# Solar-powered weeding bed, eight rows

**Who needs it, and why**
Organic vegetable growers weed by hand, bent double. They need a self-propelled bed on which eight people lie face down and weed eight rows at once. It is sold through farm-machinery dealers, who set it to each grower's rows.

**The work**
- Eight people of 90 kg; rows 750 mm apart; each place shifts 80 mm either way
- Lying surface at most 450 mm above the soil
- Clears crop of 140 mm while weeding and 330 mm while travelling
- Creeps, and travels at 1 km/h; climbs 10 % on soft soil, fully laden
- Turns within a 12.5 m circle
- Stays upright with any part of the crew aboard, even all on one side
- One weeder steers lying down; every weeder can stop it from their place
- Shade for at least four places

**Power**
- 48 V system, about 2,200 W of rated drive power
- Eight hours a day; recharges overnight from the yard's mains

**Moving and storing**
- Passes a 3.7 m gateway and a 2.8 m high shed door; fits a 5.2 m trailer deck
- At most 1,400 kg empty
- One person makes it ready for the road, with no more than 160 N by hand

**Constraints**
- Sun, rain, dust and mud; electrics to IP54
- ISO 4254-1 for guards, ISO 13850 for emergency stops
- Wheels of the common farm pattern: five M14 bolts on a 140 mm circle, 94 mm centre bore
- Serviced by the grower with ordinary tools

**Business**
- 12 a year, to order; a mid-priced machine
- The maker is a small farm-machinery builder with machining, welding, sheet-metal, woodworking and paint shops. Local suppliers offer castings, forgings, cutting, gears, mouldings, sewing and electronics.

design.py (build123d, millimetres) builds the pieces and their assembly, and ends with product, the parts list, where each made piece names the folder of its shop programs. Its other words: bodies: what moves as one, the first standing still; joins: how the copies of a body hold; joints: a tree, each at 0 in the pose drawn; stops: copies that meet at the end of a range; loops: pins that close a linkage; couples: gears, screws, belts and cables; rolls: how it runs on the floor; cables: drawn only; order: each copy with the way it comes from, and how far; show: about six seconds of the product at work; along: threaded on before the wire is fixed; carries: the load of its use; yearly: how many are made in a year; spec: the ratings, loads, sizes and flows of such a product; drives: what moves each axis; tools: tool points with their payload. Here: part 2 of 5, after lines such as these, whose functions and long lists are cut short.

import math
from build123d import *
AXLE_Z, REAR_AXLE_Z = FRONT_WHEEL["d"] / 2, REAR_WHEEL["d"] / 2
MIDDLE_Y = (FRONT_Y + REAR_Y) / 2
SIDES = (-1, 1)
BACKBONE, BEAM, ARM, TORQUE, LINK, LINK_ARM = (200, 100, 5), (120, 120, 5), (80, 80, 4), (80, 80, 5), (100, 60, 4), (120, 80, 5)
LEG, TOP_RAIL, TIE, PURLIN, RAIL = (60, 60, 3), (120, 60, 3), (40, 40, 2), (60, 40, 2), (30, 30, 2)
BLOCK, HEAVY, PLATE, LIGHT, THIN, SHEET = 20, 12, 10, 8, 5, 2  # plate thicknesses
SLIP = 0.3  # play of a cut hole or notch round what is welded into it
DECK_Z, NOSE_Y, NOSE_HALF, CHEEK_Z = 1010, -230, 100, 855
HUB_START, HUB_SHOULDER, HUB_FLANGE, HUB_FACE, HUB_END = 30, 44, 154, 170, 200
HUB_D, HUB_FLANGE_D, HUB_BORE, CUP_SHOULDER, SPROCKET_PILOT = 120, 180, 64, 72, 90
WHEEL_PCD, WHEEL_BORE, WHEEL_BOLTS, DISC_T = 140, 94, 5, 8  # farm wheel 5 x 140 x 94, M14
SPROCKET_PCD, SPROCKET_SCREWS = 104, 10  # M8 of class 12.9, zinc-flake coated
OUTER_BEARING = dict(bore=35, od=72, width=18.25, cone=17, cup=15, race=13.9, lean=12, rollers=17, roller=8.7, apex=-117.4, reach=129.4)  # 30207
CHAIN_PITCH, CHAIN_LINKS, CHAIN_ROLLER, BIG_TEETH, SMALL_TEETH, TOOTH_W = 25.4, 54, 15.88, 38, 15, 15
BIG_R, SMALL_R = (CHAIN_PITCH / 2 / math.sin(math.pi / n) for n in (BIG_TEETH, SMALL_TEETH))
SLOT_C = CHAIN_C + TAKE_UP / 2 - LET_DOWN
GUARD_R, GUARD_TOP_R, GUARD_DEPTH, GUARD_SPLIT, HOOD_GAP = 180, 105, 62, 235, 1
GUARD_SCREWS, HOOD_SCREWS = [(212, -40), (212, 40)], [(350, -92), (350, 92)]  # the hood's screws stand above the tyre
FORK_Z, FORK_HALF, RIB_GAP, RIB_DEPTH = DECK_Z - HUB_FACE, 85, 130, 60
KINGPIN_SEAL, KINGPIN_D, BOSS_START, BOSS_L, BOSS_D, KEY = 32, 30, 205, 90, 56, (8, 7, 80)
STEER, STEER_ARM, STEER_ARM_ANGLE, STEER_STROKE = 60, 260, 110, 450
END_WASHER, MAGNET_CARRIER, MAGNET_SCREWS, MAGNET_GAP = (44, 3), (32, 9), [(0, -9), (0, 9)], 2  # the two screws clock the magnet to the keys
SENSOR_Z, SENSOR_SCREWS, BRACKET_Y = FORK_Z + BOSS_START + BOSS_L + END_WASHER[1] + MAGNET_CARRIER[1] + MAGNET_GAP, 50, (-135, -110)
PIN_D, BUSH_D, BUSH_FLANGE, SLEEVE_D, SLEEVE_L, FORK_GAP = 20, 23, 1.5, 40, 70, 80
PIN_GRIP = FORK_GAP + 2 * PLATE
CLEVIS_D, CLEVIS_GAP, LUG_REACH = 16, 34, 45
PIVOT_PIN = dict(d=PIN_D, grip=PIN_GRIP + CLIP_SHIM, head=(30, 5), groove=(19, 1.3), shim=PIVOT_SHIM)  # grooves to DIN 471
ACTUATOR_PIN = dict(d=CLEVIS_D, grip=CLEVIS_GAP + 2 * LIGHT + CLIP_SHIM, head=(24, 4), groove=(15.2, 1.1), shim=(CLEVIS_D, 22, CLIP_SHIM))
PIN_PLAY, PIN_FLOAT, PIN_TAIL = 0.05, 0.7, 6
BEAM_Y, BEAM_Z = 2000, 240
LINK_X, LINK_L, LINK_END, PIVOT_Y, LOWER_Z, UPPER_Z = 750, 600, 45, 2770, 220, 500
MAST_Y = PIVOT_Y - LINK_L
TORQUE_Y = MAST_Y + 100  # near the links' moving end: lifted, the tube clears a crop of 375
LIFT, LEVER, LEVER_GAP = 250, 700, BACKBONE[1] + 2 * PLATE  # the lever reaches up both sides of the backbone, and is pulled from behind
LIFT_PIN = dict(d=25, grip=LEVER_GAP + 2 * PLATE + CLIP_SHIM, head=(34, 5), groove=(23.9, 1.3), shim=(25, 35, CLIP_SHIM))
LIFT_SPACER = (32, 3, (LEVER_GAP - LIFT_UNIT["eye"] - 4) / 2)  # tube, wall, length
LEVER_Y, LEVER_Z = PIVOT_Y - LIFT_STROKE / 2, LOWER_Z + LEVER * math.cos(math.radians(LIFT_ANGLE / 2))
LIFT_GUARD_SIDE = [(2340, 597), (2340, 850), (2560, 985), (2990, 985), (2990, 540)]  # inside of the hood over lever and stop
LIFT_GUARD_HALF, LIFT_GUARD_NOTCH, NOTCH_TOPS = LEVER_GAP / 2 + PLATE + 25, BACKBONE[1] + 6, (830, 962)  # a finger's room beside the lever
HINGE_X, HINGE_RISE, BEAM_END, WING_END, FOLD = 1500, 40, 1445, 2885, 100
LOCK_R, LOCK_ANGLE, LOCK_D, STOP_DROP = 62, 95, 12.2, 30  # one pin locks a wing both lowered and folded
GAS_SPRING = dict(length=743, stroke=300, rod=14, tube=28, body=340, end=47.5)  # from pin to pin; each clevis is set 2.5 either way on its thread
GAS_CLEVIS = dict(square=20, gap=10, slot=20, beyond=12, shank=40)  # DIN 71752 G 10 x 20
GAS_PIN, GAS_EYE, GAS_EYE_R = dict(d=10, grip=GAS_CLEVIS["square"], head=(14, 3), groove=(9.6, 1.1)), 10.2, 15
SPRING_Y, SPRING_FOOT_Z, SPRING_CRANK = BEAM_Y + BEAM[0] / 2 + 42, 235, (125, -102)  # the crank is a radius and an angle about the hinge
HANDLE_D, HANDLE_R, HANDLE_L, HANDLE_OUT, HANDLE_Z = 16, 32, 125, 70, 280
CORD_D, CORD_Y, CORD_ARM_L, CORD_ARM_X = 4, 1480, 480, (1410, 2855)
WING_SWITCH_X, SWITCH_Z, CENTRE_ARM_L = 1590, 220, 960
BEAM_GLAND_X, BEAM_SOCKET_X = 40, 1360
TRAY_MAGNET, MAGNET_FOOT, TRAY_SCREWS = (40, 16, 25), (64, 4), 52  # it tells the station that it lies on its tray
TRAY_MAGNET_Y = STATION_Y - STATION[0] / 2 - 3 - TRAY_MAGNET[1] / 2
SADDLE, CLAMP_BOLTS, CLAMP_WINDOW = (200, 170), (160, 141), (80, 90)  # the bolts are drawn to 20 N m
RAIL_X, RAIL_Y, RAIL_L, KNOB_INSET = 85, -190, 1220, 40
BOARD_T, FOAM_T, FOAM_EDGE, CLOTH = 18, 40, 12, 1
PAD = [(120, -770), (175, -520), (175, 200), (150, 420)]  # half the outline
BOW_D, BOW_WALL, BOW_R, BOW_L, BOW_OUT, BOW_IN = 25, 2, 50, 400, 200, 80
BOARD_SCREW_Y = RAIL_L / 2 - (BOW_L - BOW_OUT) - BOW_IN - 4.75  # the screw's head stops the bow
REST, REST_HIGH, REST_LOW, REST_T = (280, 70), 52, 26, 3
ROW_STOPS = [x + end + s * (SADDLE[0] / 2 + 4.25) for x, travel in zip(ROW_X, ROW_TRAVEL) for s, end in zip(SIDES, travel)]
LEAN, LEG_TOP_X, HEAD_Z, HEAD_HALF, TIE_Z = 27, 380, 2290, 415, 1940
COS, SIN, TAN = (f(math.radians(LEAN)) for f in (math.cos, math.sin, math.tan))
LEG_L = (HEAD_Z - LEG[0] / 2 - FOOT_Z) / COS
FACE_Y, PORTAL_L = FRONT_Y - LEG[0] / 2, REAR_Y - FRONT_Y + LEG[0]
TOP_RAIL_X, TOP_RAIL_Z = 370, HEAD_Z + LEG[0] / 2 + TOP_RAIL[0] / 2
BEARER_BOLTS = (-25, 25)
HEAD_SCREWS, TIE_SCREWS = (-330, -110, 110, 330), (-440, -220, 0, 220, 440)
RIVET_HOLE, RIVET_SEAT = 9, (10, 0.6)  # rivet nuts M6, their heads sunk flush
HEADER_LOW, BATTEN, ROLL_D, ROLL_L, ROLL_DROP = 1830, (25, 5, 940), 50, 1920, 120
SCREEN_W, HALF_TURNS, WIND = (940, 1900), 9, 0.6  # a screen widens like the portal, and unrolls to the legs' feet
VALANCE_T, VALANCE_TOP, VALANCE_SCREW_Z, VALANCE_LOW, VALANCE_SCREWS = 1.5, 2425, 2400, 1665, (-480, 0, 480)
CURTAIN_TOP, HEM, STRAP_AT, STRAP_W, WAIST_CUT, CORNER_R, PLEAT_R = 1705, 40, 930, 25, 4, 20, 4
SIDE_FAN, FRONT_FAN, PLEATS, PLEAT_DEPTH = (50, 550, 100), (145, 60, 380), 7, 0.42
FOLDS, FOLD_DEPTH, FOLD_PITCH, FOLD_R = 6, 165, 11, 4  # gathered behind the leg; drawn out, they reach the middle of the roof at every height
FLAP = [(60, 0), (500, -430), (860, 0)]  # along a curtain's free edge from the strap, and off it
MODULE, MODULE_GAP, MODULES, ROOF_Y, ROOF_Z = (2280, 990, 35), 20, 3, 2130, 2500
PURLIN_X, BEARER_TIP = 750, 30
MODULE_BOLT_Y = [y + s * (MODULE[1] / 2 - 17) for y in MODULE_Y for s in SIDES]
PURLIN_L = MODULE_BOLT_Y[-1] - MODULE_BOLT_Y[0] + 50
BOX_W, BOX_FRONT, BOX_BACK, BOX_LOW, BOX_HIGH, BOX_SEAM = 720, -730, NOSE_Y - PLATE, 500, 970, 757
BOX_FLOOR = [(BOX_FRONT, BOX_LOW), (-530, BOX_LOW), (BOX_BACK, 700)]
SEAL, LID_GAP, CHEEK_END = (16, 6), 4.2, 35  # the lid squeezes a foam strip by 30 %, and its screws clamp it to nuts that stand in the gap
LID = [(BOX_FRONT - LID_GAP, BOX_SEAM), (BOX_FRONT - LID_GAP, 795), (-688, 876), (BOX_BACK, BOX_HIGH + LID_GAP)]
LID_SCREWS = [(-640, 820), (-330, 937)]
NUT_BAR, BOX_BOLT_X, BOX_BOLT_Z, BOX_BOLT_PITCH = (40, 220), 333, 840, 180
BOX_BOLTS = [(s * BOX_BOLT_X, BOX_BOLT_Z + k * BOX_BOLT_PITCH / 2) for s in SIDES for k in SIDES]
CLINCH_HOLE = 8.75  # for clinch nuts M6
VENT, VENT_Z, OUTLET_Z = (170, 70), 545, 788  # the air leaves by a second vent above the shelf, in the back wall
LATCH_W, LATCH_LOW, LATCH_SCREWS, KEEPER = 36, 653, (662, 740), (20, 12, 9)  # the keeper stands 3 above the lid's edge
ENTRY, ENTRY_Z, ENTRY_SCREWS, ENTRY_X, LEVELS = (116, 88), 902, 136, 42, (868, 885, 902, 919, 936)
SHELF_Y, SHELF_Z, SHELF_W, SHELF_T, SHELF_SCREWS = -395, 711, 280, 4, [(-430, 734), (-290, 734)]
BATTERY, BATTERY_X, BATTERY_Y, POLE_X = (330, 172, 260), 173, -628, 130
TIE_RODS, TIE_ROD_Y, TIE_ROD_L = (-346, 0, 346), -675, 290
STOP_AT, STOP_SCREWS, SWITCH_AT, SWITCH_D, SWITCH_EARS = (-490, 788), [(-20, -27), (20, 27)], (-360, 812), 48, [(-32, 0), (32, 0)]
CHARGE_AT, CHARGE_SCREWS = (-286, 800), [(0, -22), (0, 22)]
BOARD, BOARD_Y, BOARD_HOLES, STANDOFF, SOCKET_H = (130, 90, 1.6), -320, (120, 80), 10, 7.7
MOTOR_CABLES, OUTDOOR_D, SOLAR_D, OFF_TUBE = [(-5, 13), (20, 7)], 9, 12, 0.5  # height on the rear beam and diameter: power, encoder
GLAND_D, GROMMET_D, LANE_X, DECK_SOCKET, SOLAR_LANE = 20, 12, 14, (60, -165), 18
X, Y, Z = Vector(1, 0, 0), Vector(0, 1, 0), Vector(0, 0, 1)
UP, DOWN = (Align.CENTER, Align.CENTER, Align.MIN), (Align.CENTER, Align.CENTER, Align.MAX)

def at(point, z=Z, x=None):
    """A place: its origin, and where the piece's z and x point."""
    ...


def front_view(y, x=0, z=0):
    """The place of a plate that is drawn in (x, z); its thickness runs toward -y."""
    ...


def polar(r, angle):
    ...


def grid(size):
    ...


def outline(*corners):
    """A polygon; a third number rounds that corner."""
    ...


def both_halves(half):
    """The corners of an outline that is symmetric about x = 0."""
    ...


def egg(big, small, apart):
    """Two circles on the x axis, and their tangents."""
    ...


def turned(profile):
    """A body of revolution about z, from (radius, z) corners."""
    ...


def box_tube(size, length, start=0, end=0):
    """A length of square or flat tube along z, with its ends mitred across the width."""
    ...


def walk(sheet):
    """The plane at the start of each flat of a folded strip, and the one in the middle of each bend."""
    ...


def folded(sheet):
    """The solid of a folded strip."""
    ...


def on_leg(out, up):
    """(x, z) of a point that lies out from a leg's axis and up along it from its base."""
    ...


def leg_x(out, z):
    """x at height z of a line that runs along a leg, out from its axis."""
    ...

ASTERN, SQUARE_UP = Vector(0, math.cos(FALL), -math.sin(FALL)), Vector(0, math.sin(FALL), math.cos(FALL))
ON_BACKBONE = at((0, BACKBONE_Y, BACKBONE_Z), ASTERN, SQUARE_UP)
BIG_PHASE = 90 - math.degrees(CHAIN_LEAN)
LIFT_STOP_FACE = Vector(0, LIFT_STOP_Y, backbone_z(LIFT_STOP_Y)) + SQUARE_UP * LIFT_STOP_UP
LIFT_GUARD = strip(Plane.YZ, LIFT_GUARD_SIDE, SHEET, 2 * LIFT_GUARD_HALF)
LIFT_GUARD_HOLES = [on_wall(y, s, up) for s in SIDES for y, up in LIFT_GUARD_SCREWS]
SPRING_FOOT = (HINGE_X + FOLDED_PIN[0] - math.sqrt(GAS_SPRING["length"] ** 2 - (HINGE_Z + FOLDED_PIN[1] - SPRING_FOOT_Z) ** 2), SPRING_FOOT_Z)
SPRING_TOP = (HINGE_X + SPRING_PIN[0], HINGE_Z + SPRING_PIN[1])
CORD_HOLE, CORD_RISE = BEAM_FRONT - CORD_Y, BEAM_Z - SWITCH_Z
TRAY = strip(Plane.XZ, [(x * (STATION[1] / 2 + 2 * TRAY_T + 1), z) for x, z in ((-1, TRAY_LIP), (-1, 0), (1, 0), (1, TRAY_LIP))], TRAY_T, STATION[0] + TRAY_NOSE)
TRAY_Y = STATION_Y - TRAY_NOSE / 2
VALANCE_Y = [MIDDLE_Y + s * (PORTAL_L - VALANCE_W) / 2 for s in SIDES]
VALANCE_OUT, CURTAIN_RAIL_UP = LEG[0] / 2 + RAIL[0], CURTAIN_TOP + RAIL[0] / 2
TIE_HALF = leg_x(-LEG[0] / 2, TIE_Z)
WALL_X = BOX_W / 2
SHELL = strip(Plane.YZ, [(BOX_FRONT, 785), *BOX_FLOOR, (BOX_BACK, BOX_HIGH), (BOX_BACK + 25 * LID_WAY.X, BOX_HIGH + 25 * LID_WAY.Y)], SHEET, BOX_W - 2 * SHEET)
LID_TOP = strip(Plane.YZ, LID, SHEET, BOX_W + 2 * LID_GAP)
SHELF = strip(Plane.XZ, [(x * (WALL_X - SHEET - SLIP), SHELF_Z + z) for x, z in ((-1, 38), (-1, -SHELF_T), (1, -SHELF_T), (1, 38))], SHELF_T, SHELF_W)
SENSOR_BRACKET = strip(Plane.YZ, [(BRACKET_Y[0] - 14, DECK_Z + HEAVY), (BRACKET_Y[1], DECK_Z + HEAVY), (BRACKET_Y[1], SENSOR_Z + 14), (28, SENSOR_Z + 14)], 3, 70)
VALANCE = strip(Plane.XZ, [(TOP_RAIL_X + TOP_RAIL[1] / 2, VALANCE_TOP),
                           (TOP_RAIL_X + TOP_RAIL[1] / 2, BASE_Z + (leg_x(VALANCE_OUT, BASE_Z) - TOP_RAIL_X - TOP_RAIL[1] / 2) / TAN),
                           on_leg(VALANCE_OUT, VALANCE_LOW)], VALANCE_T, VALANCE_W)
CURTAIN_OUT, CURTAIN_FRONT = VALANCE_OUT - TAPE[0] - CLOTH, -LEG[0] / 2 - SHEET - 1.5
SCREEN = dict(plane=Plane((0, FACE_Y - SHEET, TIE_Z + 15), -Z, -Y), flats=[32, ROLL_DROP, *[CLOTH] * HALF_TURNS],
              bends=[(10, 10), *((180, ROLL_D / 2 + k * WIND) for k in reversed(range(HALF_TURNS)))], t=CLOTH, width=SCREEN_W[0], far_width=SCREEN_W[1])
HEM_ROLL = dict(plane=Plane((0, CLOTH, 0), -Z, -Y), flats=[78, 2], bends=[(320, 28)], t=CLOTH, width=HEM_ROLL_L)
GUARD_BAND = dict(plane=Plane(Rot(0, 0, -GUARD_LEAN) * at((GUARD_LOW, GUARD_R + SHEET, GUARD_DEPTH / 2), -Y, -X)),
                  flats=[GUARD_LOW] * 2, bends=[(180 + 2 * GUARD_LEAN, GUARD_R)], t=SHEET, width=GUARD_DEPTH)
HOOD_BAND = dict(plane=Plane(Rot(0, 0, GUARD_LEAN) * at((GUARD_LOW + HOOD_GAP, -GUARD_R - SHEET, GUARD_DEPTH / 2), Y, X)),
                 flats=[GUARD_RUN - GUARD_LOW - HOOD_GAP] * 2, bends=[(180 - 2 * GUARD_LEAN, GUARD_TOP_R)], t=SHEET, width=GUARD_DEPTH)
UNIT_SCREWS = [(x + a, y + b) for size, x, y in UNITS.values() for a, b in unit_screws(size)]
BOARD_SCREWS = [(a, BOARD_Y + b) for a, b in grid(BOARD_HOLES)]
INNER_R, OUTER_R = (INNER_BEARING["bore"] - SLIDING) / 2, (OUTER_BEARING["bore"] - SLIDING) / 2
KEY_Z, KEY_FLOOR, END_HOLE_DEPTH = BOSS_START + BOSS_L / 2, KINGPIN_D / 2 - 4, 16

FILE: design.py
def make_fork_rib():
    """Drawn about the inside corner of the fork."""
    low = AXLE_Z - FORK_Z + HEAVY - 45
    with BuildPart() as rib:
        with BuildSketch():
            add(outline((-12, 0), (-HUB_FACE - 55, 0), (-HUB_FACE - 55, -25, 8), (-HUB_FACE + 20, -RIB_DEPTH, 30), (-RIB_DEPTH, -RIB_DEPTH, 35),
                        (-RIB_DEPTH, low + 200, 60), (-20, low, 8), (0, low), (0, -12)))
        extrude(amount=PLATE)
    return rib.part


BOSS_OUTSIDE = [(BOSS_D / 2 - 1, 0), (BOSS_D / 2, 1), (BOSS_D / 2, BOSS_L - 1), (BOSS_D / 2 - 1, BOSS_L)]
BOSS_INSIDE = [(KINGPIN_D / 2 + 0.3, 0), (KINGPIN_D / 2, 0.3), (KINGPIN_D / 2, BOSS_L - 0.3), (KINGPIN_D / 2 + 0.3, BOSS_L)]
KEYWAY_W, KEYWAY_TOP = KEY[0] + 0.04, KEY_FLOOR + KEY[1] + 0.3  # D10


def make_steering_boss():
    """Bore and keyways are finished after the levers are welded on."""
    with BuildPart() as boss:
        add(turned(BOSS_OUTSIDE + BOSS_INSIDE[::-1]))
        Box(2 * KEYWAY_TOP, KEYWAY_W, BOSS_L, align=UP, mode=Mode.SUBTRACT)
    return boss.part


def make_steering_lever():
    with BuildPart() as lever:
        extrude(egg(BOSS_D / 2 + 14, 18, STEER_ARM), amount=LIGHT)
        Hole((BOSS_D + SLIP) / 2)
        with Locations((STEER_ARM, 0)):
            Hole(CLEVIS_D / 2)
    return lever.part


def make_end_washer():
    """Clamps the steering boss to its shoulder."""
    with BuildPart() as disc:
        Cylinder(END_WASHER[0] / 2, END_WASHER[1], align=UP)
        with Locations(*MAGNET_SCREWS):
            Hole(2.75)
    return disc.part


def make_sensor_bracket():
    with BuildPart() as bracket:
        add(folded(SENSOR_BRACKET))
        with Locations((-20, BRACKET_Y[0], DECK_Z + HEAVY), (20, BRACKET_Y[0], DECK_Z + HEAVY)):
            Hole(3.3, 5)
        with Locations(*[(s * SENSOR_SCREWS / 2, 0, SENSOR_Z + 14) for s in SIDES]):
            Hole(2.25, 5)
        with Locations(at((0, BRACKET_Y[1], SENSOR_Z - 14), Y)):
            Hole(GROMMET_D / 2, 5)
    return bracket.part


def toothed(teeth, tip):
    """The outline of a sprocket to ISO 606, with a gap on +x."""
    pitch_r, seat, flank = CHAIN_PITCH / 2 / math.sin(math.pi / teeth), 0.505 * CHAIN_ROLLER, 0.12 * CHAIN_ROLLER * (teeth + 2)
    way = Vector(*polar(1, 110 + 45 / teeth))
    roller = Vector(pitch_r, 0)
    centre, end = roller + way * (seat + flank), roller + way * seat
    turn = math.atan2(centre.Y, centre.X) - math.acos((centre.length ** 2 + tip ** 2 - flank ** 2) / (2 * centre.length * tip))
    top = Vector(*polar(tip, math.degrees(turn)))
    other = lambda p: Vector(p.X, -p.Y)
    with BuildSketch() as wheel:
        with BuildLine():
            for k in range(teeth):
                a, b, c, d, e, f = (p.rotate(Axis.Z, 360 * k / teeth) for p in (other(top), other(end), roller - X * seat, end, top, other(top).rotate(Axis.Z, 360 / teeth)))
                RadiusArc(a, b, -flank)
                ThreePointArc(b, c, d)
                RadiusArc(d, e, -flank)
                RadiusArc(e, f, -tip)
        make_face()
    return wheel.sketch


def make_chain_wheel():
    with BuildPart() as wheel:
        extrude(Rot(0, 0, BIG_PHASE) * toothed(BIG_TEETH, BIG_R + 6), amount=TOOTH_W)
        Hole((SPROCKET_PILOT + 0.2) / 2)
        with PolarLocations(SPROCKET_PCD / 2, SPROCKET_SCREWS):
            Hole(4.25)
        with PolarLocations(BIG_R * 0.65, SPROCKET_SCREWS // 2, 180 / SPROCKET_SCREWS):
            Hole(30)
    return wheel.part


def make_guard_band():
    with BuildPart() as band:
        add(folded(GUARD_BAND))
    return band.part


def make_hood_band():
    with BuildPart() as band:
        add(folded(HOOD_BAND))
    return band.part


def guard_plate(edge, keep, screws):
    """The part of the guard's side that lies below or above an edge."""
    with BuildPart() as cover:
        extrude(egg(GUARD_R + SHEET, GUARD_TOP_R + SHEET, SLOT_C), amount=SHEET)
        Hole(HUB_D / 2 + 2)
        split(bisect_by=Plane.YZ.offset(edge), keep=keep)
        with Locations(*screws):
            Hole(3.5)
    return cover.part


def make_guard_cover():
    return guard_plate(GUARD_SPLIT, Keep.BOTTOM, GUARD_SCREWS)


def make_hood_cover():
    """The hood lifts off with the wheel in place, and bares chain, pinion and gearbox bolts."""
    return guard_plate(GUARD_SPLIT + HOOD_GAP, Keep.TOP, HOOD_SCREWS)


GUARD_TUBE = (12, 2)


def spacer_tube(length):
    with BuildPart() as spacer:
        Cylinder(GUARD_TUBE[0] / 2, length, align=UP)
        Hole(GUARD_TUBE[0] / 2 - GUARD_TUBE[1])
    return spacer.part


def make_guard_spacer():
    return spacer_tube(GUARD_DEPTH)


# ---------------------------------------------------------------- lift, row beam and wings

def link_tube(size):
    with BuildPart() as link:
        add(box_tube(size, LINK_L + 2 * LINK_END))
        with Locations(at((0, 0, LINK_END), Y), at((0, 0, LINK_END + LINK_L), Y)):
            Hole(SLEEVE_D / 2)
    return link.part


def make_lower_link():
    return link_tube(LINK)


def make_upper_link():
    return link_tube(LEG)


def make_torque_tube():
    with BuildPart() as tube:
        add(box_tube(TORQUE, 2 * LINK_X - LINK[1]))
        with Locations(at((-TORQUE[0] / 2, 0, LINK_X - LINK[1] / 2), -X)):
            Hole(5, TORQUE[2] + 1)  # drain
    return tube.part


def make_lift_lever():
    """Drawn about the middle of the torque tube. The flat on its front edge meets a stop screw squarely."""
    y, z = LEVER_Y - TORQUE_Y, LEVER_Z - LOWER_Z
    top, low = (LIFT_STOP_FACE + SQUARE_UP * up - Vector(0, TORQUE_Y, LOWER_Z) for up in (26, -50))
    with BuildPart() as lever:
        with BuildSketch():
            add(outline((-62, -62, 25), (62, -62, 25), (y + 44, z + 14, 28), (y - 6, z + 48, 28), (top.Y, top.Z, 15), (low.Y, low.Z, 30), (-62, 60, 40)))
            RectangleRounded(TORQUE[0] + SLIP, TORQUE[1] + SLIP, 2 * TORQUE[2], mode=Mode.SUBTRACT)
        extrude(amount=PLATE)
        with Locations((y, z)):
            Hole(LIFT_PIN["d"] / 2)
    return lever.part


def make_lift_guard_top():
    """Keeps hands from the lever and its stop. Its ends are notched for the backbone and the actuator."""
    with BuildPart() as top:
        add(folded(LIFT_GUARD))
        with Locations(*[(0, y, z) for (y, _), z in zip((LIFT_GUARD_SIDE[0], LIFT_GUARD_SIDE[-1]), NOTCH_TOPS)]):
            Box(LIFT_GUARD_NOTCH, 4 * SHEET, LEVER, align=DOWN, mode=Mode.SUBTRACT)
    return top.part


def make_lift_guard_side():
    with BuildPart() as side:
        with BuildSketch():
            add(outline(*[(*c, SHEET) for c in LIFT_GUARD_SIDE]))
            offset(amount=SHEET)
        extrude(amount=SHEET)
        with Locations(*[tuple((ON_BACKBONE * hole).position)[1:] for hole in LIFT_GUARD_HOLES[:2]]):
            Hole(3.5)
    return side.part


def make_lift_guard_spacer():
    return spacer_tube(LIFT_GUARD_HALF - BACKBONE[1] / 2)


def make_lift_spacer():
    d, wall, length = LIFT_SPACER
    with BuildPart() as spacer:
        Cylinder(d / 2, length, align=UP)
        Hole(d / 2 - wall)
    return spacer.part


SLEEVE_OUTSIDE = [(SLEEVE_D / 2 - 1, -SLEEVE_L / 2), (SLEEVE_D / 2 - 0.05, 1 - SLEEVE_L / 2), (SLEEVE_D / 2 - 0.05, SLEEVE_L / 2 - 1), (SLEEVE_D / 2 - 1, SLEEVE_L / 2)]
SLEEVE_MOUTH = 1.7  # clears the radius under a bush's flange


def make_pivot_sleeve():
    with BuildPart() as sleeve:
        add(turned([(0, -SLEEVE_L / 2), *SLEEVE_OUTSIDE, (0, SLEEVE_L / 2)]))
        with Locations(at((0, 0, SLEEVE_L / 2)), at((0, 0, -SLEEVE_L / 2), -Z)):
            CounterSinkHole(BUSH_D / 2, BUSH_D / 2 + SLEEVE_MOUTH, counter_sink_angle=90)
    return sleeve.part


def pin_profile(size):
    r, end, (head, height) = (size["d"] - PIN_PLAY) / 2, size["grip"] + PIN_TAIL, size["head"]
    return [(r - 0.8, -end), (r, 0.8 - end), (r, 0), (head / 2, 0), (head / 2, height - 1), (head / 2 - 1, height)]


def headed_pin(size):
    profile = pin_profile(size)
    with BuildPart() as pin:
        add(turned([(0, profile[0][1]), *profile, (0, profile[-1][1])]))
        with BuildSketch(Plane.XY.offset(-size["grip"] - PIN_FLOAT)):
            Circle(size["d"])
            Circle(size["groove"][0] / 2, mode=Mode.SUBTRACT)
        extrude(amount=-size["groove"][1], mode=Mode.SUBTRACT)
    return pin.part


def make_pivot_pin():
    return headed_pin(PIVOT_PIN)


def make_actuator_pin():
    return headed_pin(ACTUATOR_PIN)


def make_lift_pin():
    return headed_pin(LIFT_PIN)


def beam_tube(start, end):
    """A length of the row beam between two x, tapped M5 underneath for the couches' stops."""
    with BuildPart() as beam:
        add(box_tube(BEAM, end - start))
        with Locations(*[at((-BEAM[0] / 2, 0, x - start), -X) for x in ROW_STOPS if start < x < end]):
            Hole(2.5, BEAM[2] + 1)
    return beam.part


def make_row_beam():
    with BuildPart() as beam:
        add(beam_tube(-BEAM_END, BEAM_END))
        with Locations(*[at((0, BEAM[1] / 2, BEAM_END + s * x), Y) for s in SIDES for x in (BEAM_GLAND_X, BEAM_SOCKET_X)]):
            Hole(GLAND_D / 2, BEAM[2] + 1)  # M20 x 1.5, for the leads of the wings' cord switches
    return beam.part


def make_wing_beam():
    return beam_tube(HINGE_X + HEAVY, WING_END)


def make_beam_cap():
    with BuildPart() as cap:
        with BuildSketch():
            RectangleRounded(BEAM[0] - 4, BEAM[1] - 4, 8)
        extrude(amount=PLATE)
        with Locations((0, 20)):
            Hole(12)  # vent, and way for a draw wire
    return cap.part


def make_wing_cap():
    """Drawn from the side, about the middle of the beam; its ear reaches back to the gas spring."""
    half, ear = BEAM[0] / 2 - 2, SPRING_Y - BEAM_Y + 14
    with BuildPart() as cap:
        with BuildSketch():
            add(outline((-half, -half, 8), (ear, -half, 8), (ear, 5, 8), (half, 35, 15), (half, half, 8), (-half, half, 8)))
        extrude(amount=HEAVY)
        with Locations((0, -STOP_DROP)):
            Hole(8)
    return cap.part


def make_mast():
    """Drawn about the middle of the row beam."""
    half, y, low, high = BEAM[0] / 2, MAST_Y - BEAM_Y, LOWER_Z - BEAM_Z, UPPER_Z - BEAM_Z
    with BuildPart() as mast:
        with BuildSketch():
            add(outline((12 - half, half), (half, half, 9), (half, 8 - half), (y + 38, 8 - half, 30), (y + 38, high + 38, 35), (y - 30, high + 38, 35), (12 - half, half + 30, 15)))
        extrude(amount=PLATE)
        with Locations((y, low), (y, high)):
            Hole(PIN_D / 2)
        with Locations((y - 50, (low + high) / 2 + 10)):
            Hole(35)
    return mast.part


def make_hinge_plate():
    """Drawn about the hinge, x outward. It is welded along the beam's top and down its cap; the folded wing leans on its outer edge."""
    rest = [polar(HINGE_RISE / math.cos(math.radians(a)), FOLD - 90 + a) for a in (45, 60)]
    cap = BEAM_END + PLATE - HINGE_X
    with BuildPart() as plate:
        with BuildSketch():
            add(outline((-165, -HINGE_RISE), (cap, -HINGE_RISE, 2), (cap, -125), (cap + 18, -125, 8), (-10, -30, 8), (30, -30, 28), (30, 30), *rest,
                        (-28, 88, 22), (-88, -6, 25), (-165, -16, 8)))
        extrude(amount=PLATE)
        Hole(PIN_D / 2)
        with Locations(polar(LOCK_R, LOCK_ANGLE)):
            Hole(LOCK_D / 2)
    return plate.part


def make_wing_lug():
    """Drawn about the hinge, x outward. It is welded along the wing's top and down its cap, and has a lock hole for each pose."""
    with BuildPart() as lug:
        with BuildSketch():
            add(outline((0, -105), (0, -HINGE_RISE, 2), (145, -HINGE_RISE), (145, -18, 8), (90, -8, 15), (76, 18, 25), (-17, 92, 16), (-36, -20, 30), (-16, -105, 6)))
        extrude(amount=PLATE)
        Hole((SLEEVE_D + SLIP) / 2)
        with Locations(polar(LOCK_R, LOCK_ANGLE), polar(LOCK_R, LOCK_ANGLE - FOLD)):
            Hole(LOCK_D / 2 + 0.4)
    return lug.part


def make_spring_lug():
    """Stands on the ear of the wing's cap and takes the gas spring's clevis."""
    r, reach = GAS_EYE_R, HINGE_X - SPRING_TOP[0]
    with BuildPart() as lug:
        with BuildSketch():
            add(outline((reach, r), (-r, r, r - 1), (-r, 2 - r, r - 1), (reach, -2 * r)))
        extrude(amount=LIGHT)
        Hole(GAS_EYE / 2)
    return lug.part


def make_spring_anchor():
    """Stands on the outer mast and takes the gas spring's other clevis."""
    r, reach = GAS_EYE_R, SPRING_FOOT[0] - LINK_X - PIN_GRIP / 2
    with BuildPart() as anchor:
        with BuildSketch():
            add(outline((-reach, -37), (r, 2 - r, r - 1), (r, r - 2, r - 1), (-reach, 37)))
        extrude(amount=LIGHT)
        Hole(GAS_EYE / 2)
    return anchor.part


def make_wing_handle():
    half = (BEAM[1] + HANDLE_D) / 2
    with BuildPart() as handle:
        with BuildLine():
            FilletPolyline((-half, HANDLE_L), (-half, 0), (half, 0), (half, HANDLE_L), radius=HANDLE_R)
        with BuildSketch(Plane((-half, HANDLE_L, 0), X, -Y)):
            Circle(HANDLE_D / 2)
        sweep()
    return handle.part


def make_cord_arm():
    with BuildPart() as arm:
        add(box_tube(RAIL, CORD_ARM_L))
        with Locations(at((0, 0, CORD_HOLE), Y)):
            Hole(4.25)
    return arm.part


SWITCH_SCREWS = (CORD_HOLE - 90, CORD_HOLE - 30)


def switch_tube(size, length):
    with BuildPart() as arm:
        add(box_tube(size, length))
        with Locations(*[at((0, 0, z), X) for z in SWITCH_SCREWS]):
            Hole(3.3)
            Cylinder(6, size[0], align=DOWN, mode=Mode.SUBTRACT)  # for the key
    return arm.part


def make_switch_arm():
    return switch_tube(RAIL, CORD_ARM_L)


def make_centre_arm():
    """Carries the middle cord switch, and the control station between the heads of the two middle weeders."""
    return switch_tube(TIE, CENTRE_ARM_L)


def make_station_tray():
    with BuildPart() as tray:
        add(folded(TRAY))
        with Locations(*[(s * TRAY_SCREWS / 2, TRAY_MAGNET_Y - TRAY_Y) for s in SIDES]):
            Hole(2)
    return tray.part


# ---------------------------------------------------------------- couch

def clamp_plate(hole):
    with BuildPart() as plate:
        with BuildSketch():
            RectangleRounded(*SADDLE, 10)
            RectangleRounded(*CLAMP_WINDOW, 15, mode=Mode.SUBTRACT)
        extrude(amount=PLATE)
        with GridLocations(*CLAMP_BOLTS, 2, 2):
            Hole(hole / 2)
    return plate.part


def make_saddle():
    return clamp_plate(10)


def make_clamp_plate():
    return clamp_plate(11)


def make_couch_rail():
    with BuildPart() as rail:
        add(box_tube(RAIL, RAIL_L))
        with Locations(*[at((0, 0, RAIL_L / 2 + s * BOARD_SCREW_Y), X) for s in SIDES]):
            Hole(2.75)
            Cylinder(5.5, RAIL[0], align=DOWN, mode=Mode.SUBTRACT)  # for the driver
        with Locations(at((-RAIL[0] / 2, 0, KNOB_INSET), -X)):
            Hole(4.5, RAIL[2] + 1)
    return rail.part


def pad_outline(grow=0):
    with BuildSketch() as pad:
        add(outline(*both_halves([(x, y, 200 if 0 < k < len(PAD) - 1 else 50) for k, (x, y) in enumerate(PAD)])))
        if grow:
            offset(amount=grow)
    return pad.sketch


BOARD_PILOTS, PILOT_D, PILOT_DEPTH = [(a, RAIL_Y + b) for a, b in grid((2 * RAIL_X, 2 * BOARD_SCREW_Y))], 3.5, 16


def make_couch_board():
    with BuildPart() as board:
        extrude(pad_outline(), amount=BOARD_T)
        with Locations(*BOARD_PILOTS):
            Hole(PILOT_D / 2, PILOT_DEPTH)
    return board.part


def make_couch_foam():
    with BuildPart() as foam:
        extrude(pad_outline(), amount=FOAM_T)
        fillet(foam.edges().group_by(Axis.Z)[-1], FOAM_EDGE)
    return foam.part


def cushion(grow, below=0):
    """Board and foam as one body, with so much more all over."""
    with BuildPart() as body:
        extrude(Pos(0, 0, -below) * pad_outline(grow), amount=below + BOARD_T + FOAM_T + grow)
        fillet(body.edges().group_by(Axis.Z)[-1], FOAM_EDGE + grow)
    return body.part


def make_couch_cover():
    with BuildPart() as cover:
        add(cushion(CLOTH))
        add(cushion(0, 1), mode=Mode.SUBTRACT)
    return cover.part


def make_rest_bow():
    with BuildPart() as bow:
        with BuildLine():
            FilletPolyline((-RAIL_X, BOW_L), (-RAIL_X, 0), (RAIL_X, 0), (RAIL_X, BOW_L), radius=BOW_R)
        with BuildSketch(Plane((-RAIL_X, BOW_L, 0), X, -Y)):
            Circle(BOW_D / 2)
            Circle(BOW_D / 2 - BOW_WALL, mode=Mode.SUBTRACT)
        sweep()
    return bow.part


def make_rest_plate():
    with BuildPart() as plate:
        with BuildSketch():
            RectangleRounded(REST[0] + 10, REST[1] + 10, 10)
        extrude(amount=REST_T)
    return plate.part


def make_rest_pad():
    """Closed-cell foam, hollowed for the forehead or the shins; drawn from the front."""
    half = REST[0] / 2
    with BuildPart() as pad:
        with BuildSketch() as shape:
            with BuildLine():
                Polyline((-half, REST_HIGH), (-half, 0), (half, 0), (half, REST_HIGH))
                ThreePointArc((half, REST_HIGH), (0, REST_LOW), (-half, REST_HIGH))
            make_face()
            fillet(shape.vertices().group_by(Axis.Y)[-1], 14)
        extrude(amount=REST[1])
    return pad.part


# ---------------------------------------------------------------- portal, skins and roof

PILOT = 3.8  # for tapping screws of 4.8


def make_leg():
    with BuildPart() as leg:
        add(box_tube(LEG, LEG_L, -LEAN, -LEAN))
    return leg.part


def skin_tube(size, length, screws, mitre=0, up=0):
    """A tube with holes for the skins in its +y wall, placed from its middle: for rivet nuts in a wall of 3, pilots in a thinner one."""
    with BuildPart() as tube:
        add(box_tube(size, length, mitre, -mitre))
        with Locations(*[at((up, size[1] / 2, length / 2 + z), Y) for z in screws]):
            if size[2] >= 3:
                CounterBoreHole(RIVET_HOLE / 2, RIVET_SEAT[0] / 2, RIVET_SEAT[1], size[2] + 1)
            else:
                Hole(PILOT / 2, size[2] + 1)
    return tube.part


SIDE_SCREWS = [y - MIDDLE_Y + dy for y in VALANCE_Y for dy in VALANCE_SCREWS]


def make_portal_head():
    return skin_tube(LEG, 2 * HEAD_HALF, HEAD_SCREWS)


def make_portal_tie():
    return skin_tube(TIE, 2 * TIE_HALF, TIE_SCREWS, -LEAN)


def make_top_rail():
    return skin_tube(TOP_RAIL, PORTAL_L - 2 * PLATE, SIDE_SCREWS, up=VALANCE_SCREW_Z - TOP_RAIL_Z)


def make_curtain_rail():
    return skin_tube(RAIL, PORTAL_L, SIDE_SCREWS)


def make_rail_cap():
    with BuildPart() as cap:
        with BuildSketch():
            RectangleRounded(TOP_RAIL[1], TOP_RAIL[0], 2 * TOP_RAIL[2])
        extrude(amount=PLATE)
        with Locations(*[(0, z) for z in BEARER_BOLTS]):
            Hole(5)
    return cap.part


def make_header():
    """Drawn from the front, about the middle of the tie."""
    top, edge = HEAD_Z + LEG[0] / 2, VALANCE_OUT + VALANCE_T
    half = [(leg_x(18, HEADER_LOW), HEADER_LOW, 6), on_leg(18, CURTAIN_TOP + 2), on_leg(edge, CURTAIN_TOP + 2), (leg_x(edge, top), top, 6)]
    with BuildPart() as header:
        with BuildSketch():
            add(outline(*both_halves([(c[0], c[1] - TIE_Z, *c[2:]) for c in half])))
        extrude(amount=SHEET)
        with Locations(*[(x, HEAD_Z - TIE_Z) for x in HEAD_SCREWS], *[(x, 0) for x in TIE_SCREWS]):
            Hole(3.3)
    return header.part


def make_batten():
    with BuildPart() as batten:
        Box(*BATTEN, align=UP)
        with Locations(*[at((0, 0, BATTEN[2] / 2 + x), Y) for x in TIE_SCREWS]):
            Hole(2.75)
    return batten.part


def make_screen():
    """The end screen, wound on its roller from the wide end, so that the roll is thickest in the middle."""
    starts, steps = walk(SCREEN)[0], 12
    arcs = [math.radians(angle) * (r + CLOTH / 2) for angle, r in SCREEN["bends"]]
    width = lambda u: SCREEN_W[0] + (SCREEN_W[1] - SCREEN_W[0]) * u / (sum(SCREEN["flats"]) + sum(arcs))
    with BuildPart() as screen:
        for k, (plane, flat) in enumerate(zip(starts, SCREEN["flats"])):
            u = sum(SCREEN["flats"][:k]) + sum(arcs[:k])
            with BuildSketch(plane):
                add(outline((0, -width(u) / 2), (flat, -width(u + flat) / 2), (flat, width(u + flat) / 2), (0, width(u) / 2)))
            extrude(amount=CLOTH)
            for angle, r in SCREEN["bends"][k:k + 1]:
                for i in range(steps + 1):
                    with BuildSketch(Plane(plane.location * Pos(flat, 0, r + CLOTH) * Rot(0, -angle * i / steps, 0) * at((0, 0, -r - CLOTH / 2), X, Y))):
                        Rectangle(width(u + flat + arcs[k] * i / steps), CLOTH)
                loft()
        with Locations(*[at((x, FACE_Y - SHEET, TIE_Z), -Y) for x in TIE_SCREWS]):
            Hole(3, 2)
    return screen.part


ROLL_WALL = 2


def make_screen_roller():
    with BuildPart() as roller:
        Cylinder(ROLL_D / 2, ROLL_L)
        Hole(ROLL_D / 2 - ROLL_WALL)
    return roller.part


def valance_screws(lift=0):
    """The places of a valance's screws, so far off its inner face."""
    x, z = on_leg(VALANCE_OUT + lift, CURTAIN_RAIL_UP)
    return [p for y in VALANCE_SCREWS for p in (at((TOP_RAIL_X + TOP_RAIL[1] / 2 + lift, y, VALANCE_SCREW_Z), X), at((x, y, z), (COS, 0, SIN)))]


def make_valance():
    with BuildPart() as valance:
        add(folded(VALANCE))
        with Locations(*valance_screws()):
            Hole(3.3, 3)
    return valance.part

def curtain_creases(up):
    """The creases of a curtain above (1) or below (-1) its strap, each as upper end, lower end and radius: a fan along the side,
    the gathered folds, the corner round the leg, and a fan across the front."""
    x, y, end = CURTAIN_OUT, CURTAIN_FRONT, CURTAIN_TOP - 2 if up > 0 else HEM
    hem = lambda p, way: p + way * ((HEM - p.Z - TAN * p.X) / (way.Z + TAN * way.X))  # level with the soil

    def fan(root, way, inward, reach):
        marks = [(way * k + inward * PLEAT_DEPTH * (k % 2 and k < PLEATS)) / PLEATS for k in range(PLEATS + 1)]
        lines = [(root + m * reach[0] + Z * STRAP_AT, root + m * reach[up] + Z * end) for m in marks]
        lines = [(a + (b - a).normalized() * WAIST_CUT / 2, b) for a, b in lines]
        return [(b, a, PLEAT_R) if up > 0 else (a, hem(b, b - a), PLEAT_R) for a, b in lines]

    upright = lambda a, b, r: (Vector(a, b, max(end, STRAP_AT)), Vector(a, b, STRAP_AT if up > 0 else HEM - TAN * x), r)
    fold_y = [LEG[0] / 2 + 5 + k * FOLD_PITCH for k in range(FOLDS)]
    folds = [upright(x - FOLD_DEPTH * ((k + i) % 2), b, FOLD_R) for k, b in enumerate(fold_y) for i in (0, 1)]
    side, front = fan(Vector(x, fold_y[-1] + 10), Y, -X, SIDE_FAN), fan(Vector(LEG[0] / 2, y), -X, -Y, FRONT_FAN)
    return [*side[::-1], *folds[::-1], upright(x, y, CORNER_R), *front]


def pleats(creases):
    """The panels between creases as (corners, normal), and the bends between them as (axis, angle, radius)."""
    normals = [(d - a).cross(b - a).normalized() for (a, b, _), (_, d, _) in zip(creases, creases[1:])]
    edges, bends = [creases[0][:2]], []
    for (a, b, r), before, after in zip(creases[1:], normals, normals[1:]):
        way = (b - a).normalized()
        angle = math.atan2(after.cross(before).dot(way), before.dot(after))
        centre = r + CLOTH if angle > 0 else -r
        back, on = (way.cross(n) * centre * math.tan(angle / 2) for n in (before, after))
        edges += [(a - back, b - back), (a + on, b + on)]
        bends.append((Axis(a - back + before * centre, -way), math.degrees(angle), r))
    edges.append(creases[-1][:2])
    return [((a, c, d, b), n) for (a, b), (c, d), n in zip(edges[::2], edges[1::2], normals)], bends


def gathered(up, mirrored=False):
    """One width of a side curtain, drawn back and strapped to its leg: x outward, y toward the middle of the roof, z up the leg."""
    panels, bends = pleats(curtain_creases(up))
    with BuildPart() as cloth:  # its gathers are straight pleats, and its seam lies under the strap
        for (corners, normal), bend in zip(panels, [*bends, None]):
            extrude(Face(Wire.make_polygon(corners)), amount=CLOTH, dir=normal)
            if bend:
                edge = Face(Wire.make_polygon([*corners[1:3], *(p + normal * CLOTH for p in corners[2:0:-1])]))
                add(Solid.revolve(edge, abs(bend[1]), bend[0] if bend[1] > 0 else bend[0].reverse()))
        if mirrored:
            mirror(about=Plane.XZ, mode=Mode.REPLACE)
    return cloth.part


def flap_corners():
    """The loose flap on a curtain's free edge, which laps over the other curtain when both are drawn."""
    (top, *_, low), normal = pleats(curtain_creases(1))[0][0]
    return [Plane(low, top - low, normal).from_local_coords(c) for c in FLAP]


def make_curtain():
    with BuildPart() as cloth:
        add(gathered(1))
        extrude(Face(Wire.make_polygon(flap_corners())), amount=CLOTH, dir=X)
    return cloth.part


def make_curtain_skirt():
    return gathered(-1)


def make_mirrored_curtain():
    return gathered(1, mirrored=True)


def make_mirrored_skirt():
    return gathered(-1, mirrored=True)


def make_hem_roll():
    """The rolled foot of a curtain's front flap."""
    with BuildPart() as roll:
        add(folded(HEM_ROLL))
    return roll.part


def make_roof_bearer():
    """Drawn from the front, down from the underside of the modules."""
    notch, low, tip = (PURLIN[1] + SLIP) / 2, HEAD_Z + LEG[0] / 2 + 3 - ROOF_Z, MODULE[0] / 2 - 5
    with BuildPart() as bearer:
        with BuildSketch():
            add(outline(*both_halves([(HEAD_HALF - 10, low, 40), (tip, -BEARER_TIP, 10), (tip, 0), (PURLIN_X + notch, 0), (PURLIN_X + notch, -PURLIN[0], 3),
                                      (PURLIN_X - notch, -PURLIN[0], 3), (PURLIN_X - notch, 0)])))
        extrude(amount=THIN)
        with Locations(*[(s * TOP_RAIL_X, TOP_RAIL_Z + z - ROOF_Z) for s in SIDES for z in BEARER_BOLTS]):
            Hole(6)
    return bearer.part


def make_purlin():
    with BuildPart() as purlin:
        add(box_tube(PURLIN, PURLIN_L))
        with Locations(*[at((0, 0, y - ROOF_Y + PURLIN_L / 2), X) for y in MODULE_BOLT_Y]):
            Hole(4.5)
            Cylinder(7.5, PURLIN[0], align=DOWN, mode=Mode.SUBTRACT)  # for the key
    return purlin.part


# ---------------------------------------------------------------- blue box

def make_box_shell():
    with BuildPart() as shell:
        add(folded(SHELL))
        with BuildSketch(Plane.XZ.offset(-BOX_BACK)):
            with Locations((0, ENTRY_Z)):
                RectangleRounded(*ENTRY, 8)
                with Locations((-ENTRY_SCREWS / 2, 0), (ENTRY_SCREWS / 2, 0)):
                    Circle(PILOT / 2)
            with Locations(*BOX_BOLTS):
                Circle(6)
        with BuildSketch(Plane(front_view(BOX_FRONT + SHEET, 0, VENT_Z)), Plane(front_view(BOX_BACK, 0, OUTLET_Z))):
            RectangleRounded(VENT[0] - 50, VENT[1] - 24, 6)
            with GridLocations(VENT[0] - 24, 1, 2, 1):
                Circle(PILOT / 2)
        extrude(amount=SHEET, mode=Mode.SUBTRACT)
        with Locations(*[front_view(BOX_FRONT, 0, z) for z in LATCH_SCREWS]):
            Hole(PILOT / 2, SHEET + 1)
        with Locations(*[(x, TIE_ROD_Y, BOX_LOW) for x in TIE_RODS]):
            Hole(4.5, SHEET + 1)
        with Locations((0, BATTERY_Y, BOX_LOW)):
            Hole(3, SHEET + 1)  # drain
    return shell.part


def box_side():
    with BuildPart() as side:
        with BuildSketch():
            add(outline((BOX_FRONT, 785), *[(*c, 2 * SHEET) for c in BOX_FLOOR], (BOX_BACK, BOX_HIGH, 2 * SHEET), (LID[2][0] + 5, LID[2][1] - 12, 20)))
        extrude(amount=SHEET)
        with Locations(*LID_SCREWS):
            Hole(CLINCH_HOLE / 2)
        with Locations(*SHELF_SCREWS):
            Hole(3.3)
    return side.part


def make_left_box_side():
    return box_side()


def make_right_box_side():
    """With the holes for the main switch, the stop button and the charging socket"""
    with BuildPart() as side:
        add(box_side())
        with Locations(SWITCH_AT):
            Hole(SWITCH_D / 2 + 0.25)
            with Locations(*SWITCH_EARS):
                Hole(2.25)
        for centre, screws in ((STOP_AT, STOP_SCREWS), (CHARGE_AT, CHARGE_SCREWS)):
            with Locations(centre):
                Hole(7)
                with Locations(*screws):
                    Hole(2.25)
    return side.part


def make_nut_bar():
    """Clamps the box's back wall to its carrier, close to a side wall."""
    with BuildPart() as bar:
        with BuildSketch():
            RectangleRounded(*NUT_BAR, 6)
        extrude(amount=PLATE)
        with GridLocations(1, BOX_BOLT_PITCH, 1, 2):
            Hole(5)
    return bar.part


def make_battery_frame():
    """Welded to the floor of the box, it locates both batteries."""
    with BuildPart() as frame:
        with BuildSketch():
            RectangleRounded(BOX_W - 4 * SHEET, BATTERY[1] + 17, 6)
            with GridLocations(2 * BATTERY_X, 1, 2, 1):
                RectangleRounded(BATTERY[0] + 1, BATTERY[1] + 1, 10, mode=Mode.SUBTRACT)
        extrude(amount=3)
        with Locations(*[(x, TIE_ROD_Y - BATTERY_Y) for x in TIE_RODS]):
            Hole(4.5)
        Hole(4)  # over the drain
    return frame.part


def make_battery_bar():
    """Holds both batteries down."""
    with BuildPart() as bar:
        with BuildSketch():
            RectangleRounded(2 * TIE_RODS[-1] + 21, 30, 6)
        extrude(amount=THIN)
        with Locations(*[(x, 0) for x in TIE_RODS]):
            Hole(4.5)
    return bar.part


def make_lid_top():
    with BuildPart() as top:
        add(folded(LID_TOP))
    return top.part


def make_lid_cheek():
    with BuildPart() as cheek:
        with BuildSketch():
            add(outline(*LID, (BOX_BACK, BOX_HIGH - CHEEK_END)))
            offset(amount=SHEET)
        extrude(amount=SHEET)
        with Locations(*LID_SCREWS):
            Hole(3.5)
    return cheek.part


def make_shelf():
    with BuildPart() as shelf:
        add(folded(SHELF))
        with Locations(*[(x, y - SHELF_Y, SHELF_Z) for x, y in UNIT_SCREWS]):
            Hole(2, SHELF_T + 1)
        with Locations(*[(x, y - SHELF_Y, SHELF_Z) for x, y in BOARD_SCREWS]):
            Hole(1.5, SHELF_T + 1)
        with Locations(*[at((s * (WALL_X - SHEET), y - SHELF_Y, z), X * s) for s in SIDES for y, z in SHELF_SCREWS]):
            Hole(CLINCH_HOLE / 2, SHELF_T + 1)
    return shelf.part


def make_control_board():
    with BuildPart() as board:
        with BuildSketch():
            RectangleRounded(*BOARD[:2], 3)
        extrude(amount=BOARD[2])
        with GridLocations(*BOARD_HOLES, 2, 2):
            Hole(1.6)
    return board.part


# ---------------------------------------------------------------- bought: fasteners and small parts

HEX_HEADS = {10: (16, 6.4), 12: (18, 7.5), 14: (21, 8.8), 16: (24, 10)}  # across flats, height
CAP_HEADS = {3: (5.5, 2.5), 4: (7, 3), 5: (8.5, 4), 6: (10, 5), 8: (13, 6)}  # diameter, key
WASHER, WHEEL_WASHER, LOCK_WASHER, NYLON_WASHER, THICK_WASHER = (10.5, 20, 2), (15.2, 23, 3.4), (6.5, 10.8, 1.8), (6.4, 12, 1.6), (13, 35, 5)
RIBS = 0.04  # a side, by which a plug or cap is larger than its hole


def hexagon(across, height, z=0):
    with BuildPart() as body:
        with BuildSketch(Plane.XY.offset(z)):
            RegularPolygon(across / 2, 6, major_radius=False)
        extrude(amount=height)
    return body.part


def hex_bolt(d, length):
    with BuildPart() as bolt:
        add(hexagon(*HEX_HEADS[d]))
        Cylinder(d / 2, length, align=DOWN)
    return bolt.part


def cap_screw(d, length):
    with BuildPart() as screw:
        Cylinder(CAP_HEADS[d][0] / 2, d, align=UP)
        Cylinder(d / 2, length, align=DOWN)
        add(hexagon(CAP_HEADS[d][1], d, d / 2), mode=Mode.SUBTRACT)
    return screw.part


def button_screw(length):
    with BuildPart() as screw:
        add(turned([(0, -length), (3, -length), (3, 0), (5.25, 0), (5.25, 0.8), (4.2, 2.4), (2.6, 3.3), (0, 3.3)]))
        add(hexagon(4, 3, 1.2), mode=Mode.SUBTRACT)
    return screw.part


def pan_screw(d, length):
    """A pan-head screw that cuts its own thread."""
    with BuildPart() as screw:
        add(turned([(0, -length), (d / 2, 0.8 * d - length), (d / 2, 0), (0.95 * d, 0), (0.95 * d, 0.83 * d, 0.4 * d), (0, 0.83 * d)]))
        add(hexagon(0.7 * d, d, 0.4 * d), mode=Mode.SUBTRACT)
    return screw.part


def threaded_rod(d, length):
    with BuildPart() as rod:
        Cylinder(d / 2, length, align=DOWN)
    return rod.part


def set_screw():
    with BuildPart() as screw:
        Cylinder(4, SET_SCREW_L, align=DOWN)
        add(hexagon(4, 5, -5), mode=Mode.SUBTRACT)
    return screw.part


def nut(d, across, height):
    with BuildPart() as body:
        add(hexagon(across, height))
        Hole(d / 2)
    return body.part


def washer(bore, outside, t):
    with BuildPart() as body:
        Cylinder(outside / 2, t, align=UP)
        Hole(bore / 2)
    return body.part


def clinch_nut():
    return turned([(3, -0.9), (4.35, -0.9), (4.35, 0), (5.5, 0), (5.5, 4), (3, 4)])


def rivet_nut():
    """From the top of its head; the collar that setting folds behind the wall is left out"""
    body, (head, t) = (RIVET_HOLE - 0.1) / 2, RIVET_SEAT
    return turned([(3.6, 0), (3.6, -8), (3, -8), (3, -14.5), (body - 0.4, -14.5), (body, -14.1), (body, -t), (head / 2 - 0.05, -t), (head / 2 - 0.05, 0)])


def standoff():
    with BuildPart() as body:
        add(hexagon(5.5, STANDOFF))
        Cylinder(1.5, 6, align=DOWN)
        with Locations((0, 0, STANDOFF)):
            Hole(1.5, 6)
    return body.part


def parallel_key(w, h, length):
    """DIN 6885 A, lying along z with its underside on x = 0."""
    with BuildPart() as key:
        with BuildSketch(Plane((0, 0, 0), Z, X)):
            SlotOverall(length, w)
        extrude(amount=h)
    return key.part


def square_ended_key(w, h, length):
    """DIN 6885 B, lying likewise."""
    with BuildPart() as key:
        Box(h, w, length, align=(Align.MIN, Align.CENTER, Align.CENTER))
    return key.part


def circlip(pin):
    r, wide = pin["groove"][0] / 2, 0.07 * pin["d"] + 1.1
    with BuildPart() as clip:
        with BuildSketch():
            with Locations((0, 0.2 * wide)):
                Circle(r + 0.8 * wide)
            with Locations(*[(s * 1.5 * wide, -r - 0.5 * wide) for s in SIDES]):
                Circle(0.85 * wide)
                Circle(0.4 * wide, mode=Mode.SUBTRACT)
            Circle(r, mode=Mode.SUBTRACT)
            Rectangle(1.4 * wide, 2 * r, align=(Align.CENTER, Align.MAX), mode=Mode.SUBTRACT)
        extrude(amount=pin["groove"][1] - 0.1)
    return clip.part


def lock_pin():
    """A detent pin with its pull ring; its ball is drawn pressed in"""
    with BuildPart() as pin:
        add(turned([(0, -122.5), (4.2, -122.5), (6, -120.7), (6, 0), (8.5, 0), (8.5, 3), (6, 3), (6, 14), (0, 14)]))
        with Locations(at((0, 0, 25), Y)):
            Torus(14.85, 1.15)
    return pin.part


KNOB_STUD = 16


def star_knob():
    with BuildPart() as knob:
        with BuildSketch(Plane.XY.offset(13)) as star:
            Circle(20)
            with PolarLocations(22.4, 7):
                Circle(6, mode=Mode.SUBTRACT)
            fillet(star.vertices(), 2.4)
        extrude(amount=13)
        Cylinder(7, 13, align=UP)
        Cylinder(4, KNOB_STUD, align=DOWN)
    return knob.part


GLAND_H = 27


def cable_gland():
    with BuildPart() as gland:
        add(turned([(0, -8), (GLAND_D / 2, -8), (GLAND_D / 2, 0), (12, 0), (12, GLAND_H, 4.5), (0, GLAND_H)]))
        add(hexagon(25, 6.5))
        add(hexagon(25, 10, 7.5))
        Hole(6.5)
    return gland.part


PLUG_GRIP = 8


def panel_socket(size):
    """Screws into a tapped hole, with its lead already on it; contacts and key are left out"""
    with BuildPart() as socket:
        Cylinder(size["panel"] / 2, 8, align=DOWN)
        add(hexagon(size["hex"], 5))
        Cylinder(size["thread"] / 2, size["barrel"], align=UP)
        with Locations((0, 0, size["bore"])):
            Cylinder(size["panel"] / 2 - 2, size["bore"] + 8, align=DOWN, mode=Mode.SUBTRACT)
    return socket.part


def cable_plug(size):
    """Drawn as it sits on its socket."""
    r, big, top, end = size["thread"] / 2, size["body"] / 2, size["barrel"], size["end"]
    return turned([(0, top), (r, top), (r, top - PLUG_GRIP), (big, top - PLUG_GRIP), (big, top + 8), (big - 1, top + 8), (big - 1, end - 14), (0.65 * big, end), (0, end)])


def tube_plug(size):
    w, h, wall = size
    with BuildPart() as plug:
        with BuildSketch():
            RectangleRounded(w, h, 2 * wall)
        extrude(amount=4)
        with BuildSketch():
            RectangleRounded(w - 2 * (wall - RIBS), h - 2 * (wall - RIBS), wall + RIBS)
            Rectangle(w - 2 * wall - 5, h - 2 * wall - 5, mode=Mode.SUBTRACT)
        extrude(amount=-14)
    return plug.part


def round_plug(bore, head, height):
    r = bore / 2 + RIBS
    return turned([(0, 0), (r - 2.5, 0), (r - 2.5, -14), (r, -14), (r, 0), (head / 2, 0), (head / 2, height, 0.6 * height), (0, height)])


TENSIONER_SCREW, TENSIONER_END = 50, 165


def cord_tensioner():
    """An M8 screw with the end spring in its housing and the cord's grip at its nose; drawn as one piece"""
    return turned([(0, -TENSIONER_SCREW), (4, -TENSIONER_SCREW), (4, TENSIONER_SCREW), (11, TENSIONER_SCREW, 2), (11, TENSIONER_END - 20), (5, TENSIONER_END), (0, TENSIONER_END)])


def gas_clevis(x, way):
    """About its pin at x; it is screwed that way along x onto the spring's M10 thread, and held by a lock nut."""
    size = GAS_CLEVIS
    with BuildPart() as fork:
        with Locations((0, 0, -size["beyond"])):
            Box(size["square"], size["square"], size["beyond"] + size["slot"] + 5, align=UP)
        chamfer(fork.edges().filter_by(Axis.X).group_by(Axis.Z)[0], 4)
        with Locations((0, 0, size["slot"])):
            Cylinder(size["square"] / 2 - 1, size["shank"] - size["slot"], align=UP)
            Cylinder(5, GAS_SPRING["end"] - size["slot"], align=UP)
        add(hexagon(16, 5, size["shank"]))
        Box(size["gap"], size["square"], 2 * size["slot"], mode=Mode.SUBTRACT)
        with Locations(at((0, 0, 0), X)):
            Hole(GAS_PIN["d"] / 2)
    return at((x, 0, 0), X * way, Z) * fork.part


def gas_spring_tube():
    size = GAS_SPRING
    with BuildPart() as tube:
        with Locations(at((size["end"], 0, 0), X)):
            Cylinder(size["tube"] / 2, size["body"], align=UP)
        fillet(tube.faces().sort_by(Axis.X)[0].edges(), 0.2 * size["tube"])
        fillet(tube.faces().sort_by(Axis.X)[-1].edges(), 0.1 * size["tube"])
        with Locations(at((size["end"] + size["body"], 0, 0), X)):
            Hole(size["rod"] / 2 + 0.1, size["body"] - 6)
            with Locations((0, 0, -0.6 * size["tube"])):
                Torus(size["tube"] / 2 + 0.6, 1.2, mode=Mode.SUBTRACT)  # rolled in to hold the rod's guide
        add(gas_clevis(0, 1))
    return tube.part


def gas_spring_rod():
    """Drawn at full length, about the tube's pin."""
    size = GAS_SPRING
    with BuildPart() as rod:
        with Locations(at((size["length"] - size["end"], 0, 0), X)):
            Cylinder(size["rod"] / 2, size["length"] - 2 * size["end"] - size["stroke"] - 8, align=DOWN)
        add(gas_clevis(size["length"], -1))
    return rod.part


def cable_tie(size, width, t, cables):
    """Drawn round a tube along z and the cables (x, d) that lie on its +y wall."""
    w, h, wall = size
    top, (left, right) = h / 2 + max(d for _, d in cables) + OFF_TUBE, (x + s * d / 2 for (x, d), s in zip((cables[0], cables[-1]), SIDES))
    with BuildSketch() as bundle:
        RectangleRounded(w, h, 2 * wall)
        add(outline((wall - w / 2, h / 2 - wall / 3), (w / 2 - wall, h / 2 - wall / 3), (right, top), (left, top)))
    with BuildPart() as tie:
        with BuildSketch():
            add(bundle.sketch)
            offset(amount=t)
            add(bundle.sketch, mode=Mode.SUBTRACT)
        extrude(amount=width / 2, both=True)
        with Locations((0, -h / 2, 0)):
            Box(6 * t, 4 * t, width + 2.5 * t, align=(Align.CENTER, Align.MAX, Align.CENTER))  # head
    return tie.part


def grommet():
    """Pushed in from behind the bracket."""
    r, end = GROMMET_D / 2 + RIBS, SENSOR_BRACKET["t"] + 3
    return turned([(4, -2, 0.8), (8, -2, 0.8), (8, 0), (r, 0), (r, end - 1), (r - 0.6, end), (4, end, 0.6)])


def flanged_bush():
    return turned([(PIN_D / 2, -20), (BUSH_D / 2 - 0.2, -20), (BUSH_D / 2, -19.4), (BUSH_D / 2, 0), (15, 0), (15, BUSH_FLANGE), (PIN_D / 2, BUSH_FLANGE)])


# ---------------------------------------------------------------- bought: bearings, wheels and drives

def bearing_cup(size):
    race = lambda z: 0.04 + (z - size["apex"]) * math.tan(math.radians(size["race"]))
    return turned([(race(0), 0), (size["od"] / 2, 0, 1.5), (size["od"] / 2, size["cup"]), (race(size["cup"]), size["cup"])])


def bearing_cone(size):
    """The inner ring of a taper roller bearing with its rollers."""
    half, long, back = math.radians(size["race"] - size["lean"]), 0.68 * size["cone"], size["width"]
    low, high, rib = back - 0.87 * size["cone"], back - 0.19 * size["cone"], size["roller"]
    small, big = ((z - size["apex"]) * math.tan(math.radians(size["lean"]) - half) + 0.3 for z in (low, high))
    with BuildPart() as cone:
        add(turned([(size["bore"] / 2, back - size["cone"]), (small + 0.1 * rib, back - size["cone"]), (small + 0.1 * rib, low), (small, low), (big, high),
                    (big + 0.35 * rib, high), (big + 0.35 * rib, back), (size["bore"] / 2, back, 1.5)]))
        with Locations(*[Rot(0, 0, 360 * k / size["rollers"]) * Pos(0, 0, size["apex"]) * Rot(0, size["lean"], 0) * Pos(0, 0, size["reach"]) for k in range(size["rollers"])]):
            Cone((size["reach"] - long / 2) * math.tan(half), (size["reach"] + long / 2) * math.tan(half), long)
    return cone.part


SEAL_W = 8


def shaft_seal(shaft, bore):
    r, big = shaft / 2, bore / 2
    return turned([(r + 1, 0), (big, 0), (big, SEAL_W), (big - 2, SEAL_W), (big - 2, 2), (r + 3, 2), (r + 3, 6.5), (r + 1, 6.5), (r, 5.5), (r, 4.5), (r + 1, 3)])


AXLE_NUT = (52, 11)


def axle_nut():
    with BuildPart() as body:
        Cylinder(AXLE_NUT[0] / 2, AXLE_NUT[1], align=UP)
        Hole(OUTER_R)
        with PolarLocations(AXLE_NUT[0] / 2, 4):
            Box(4, 5, AXLE_NUT[1], align=UP, mode=Mode.SUBTRACT)
    return body.part


def hub_cap():
    """Its rubber coat is 0.3 larger than the bore."""
    r = OUTER_BEARING["od"] / 2 + 0.15
    return turned([(r - 2.5, -9), (r - 0.6, -9), (r, -8), (r, 0, 0.8), (0, 0), (0, -2), (r - 2.5, -2)])


def rim(size):
    """A disc wheel; z = 0 is the face that lies on the hub."""
    r, half = size["rim"] / 2, size["rim_w"] / 2
    well = [(r + 17, half + 7), (r + 17, half), (r, half), (r, 45), (r - 18, 32), (r - 18, 0)]
    back = [(r - 22, 0), (r - 22, 34), (r - 4, 47), (r - 4, half + 4), (r + 13, half + 4), (r + 13, half + 7)]
    with BuildPart() as wheel:
        for half_section in (well + back, [(a, -b) for a, b in well + back]):
            add(turned(half_section))
        add(turned([(WHEEL_BORE / 2, 0), (100, 0, 14), (140, 58, 24), (r - 3, 58), (r - 3, 63), (137, 63, 28), (98, DISC_T, 10), (WHEEL_BORE / 2, DISC_T)]))
        with PolarLocations(WHEEL_PCD / 2, WHEEL_BOLTS):
            Hole(7.5)
        with Locations((r - 16, 0, 60)):
            Cylinder(4, 24, align=UP)  # valve
    return wheel.part
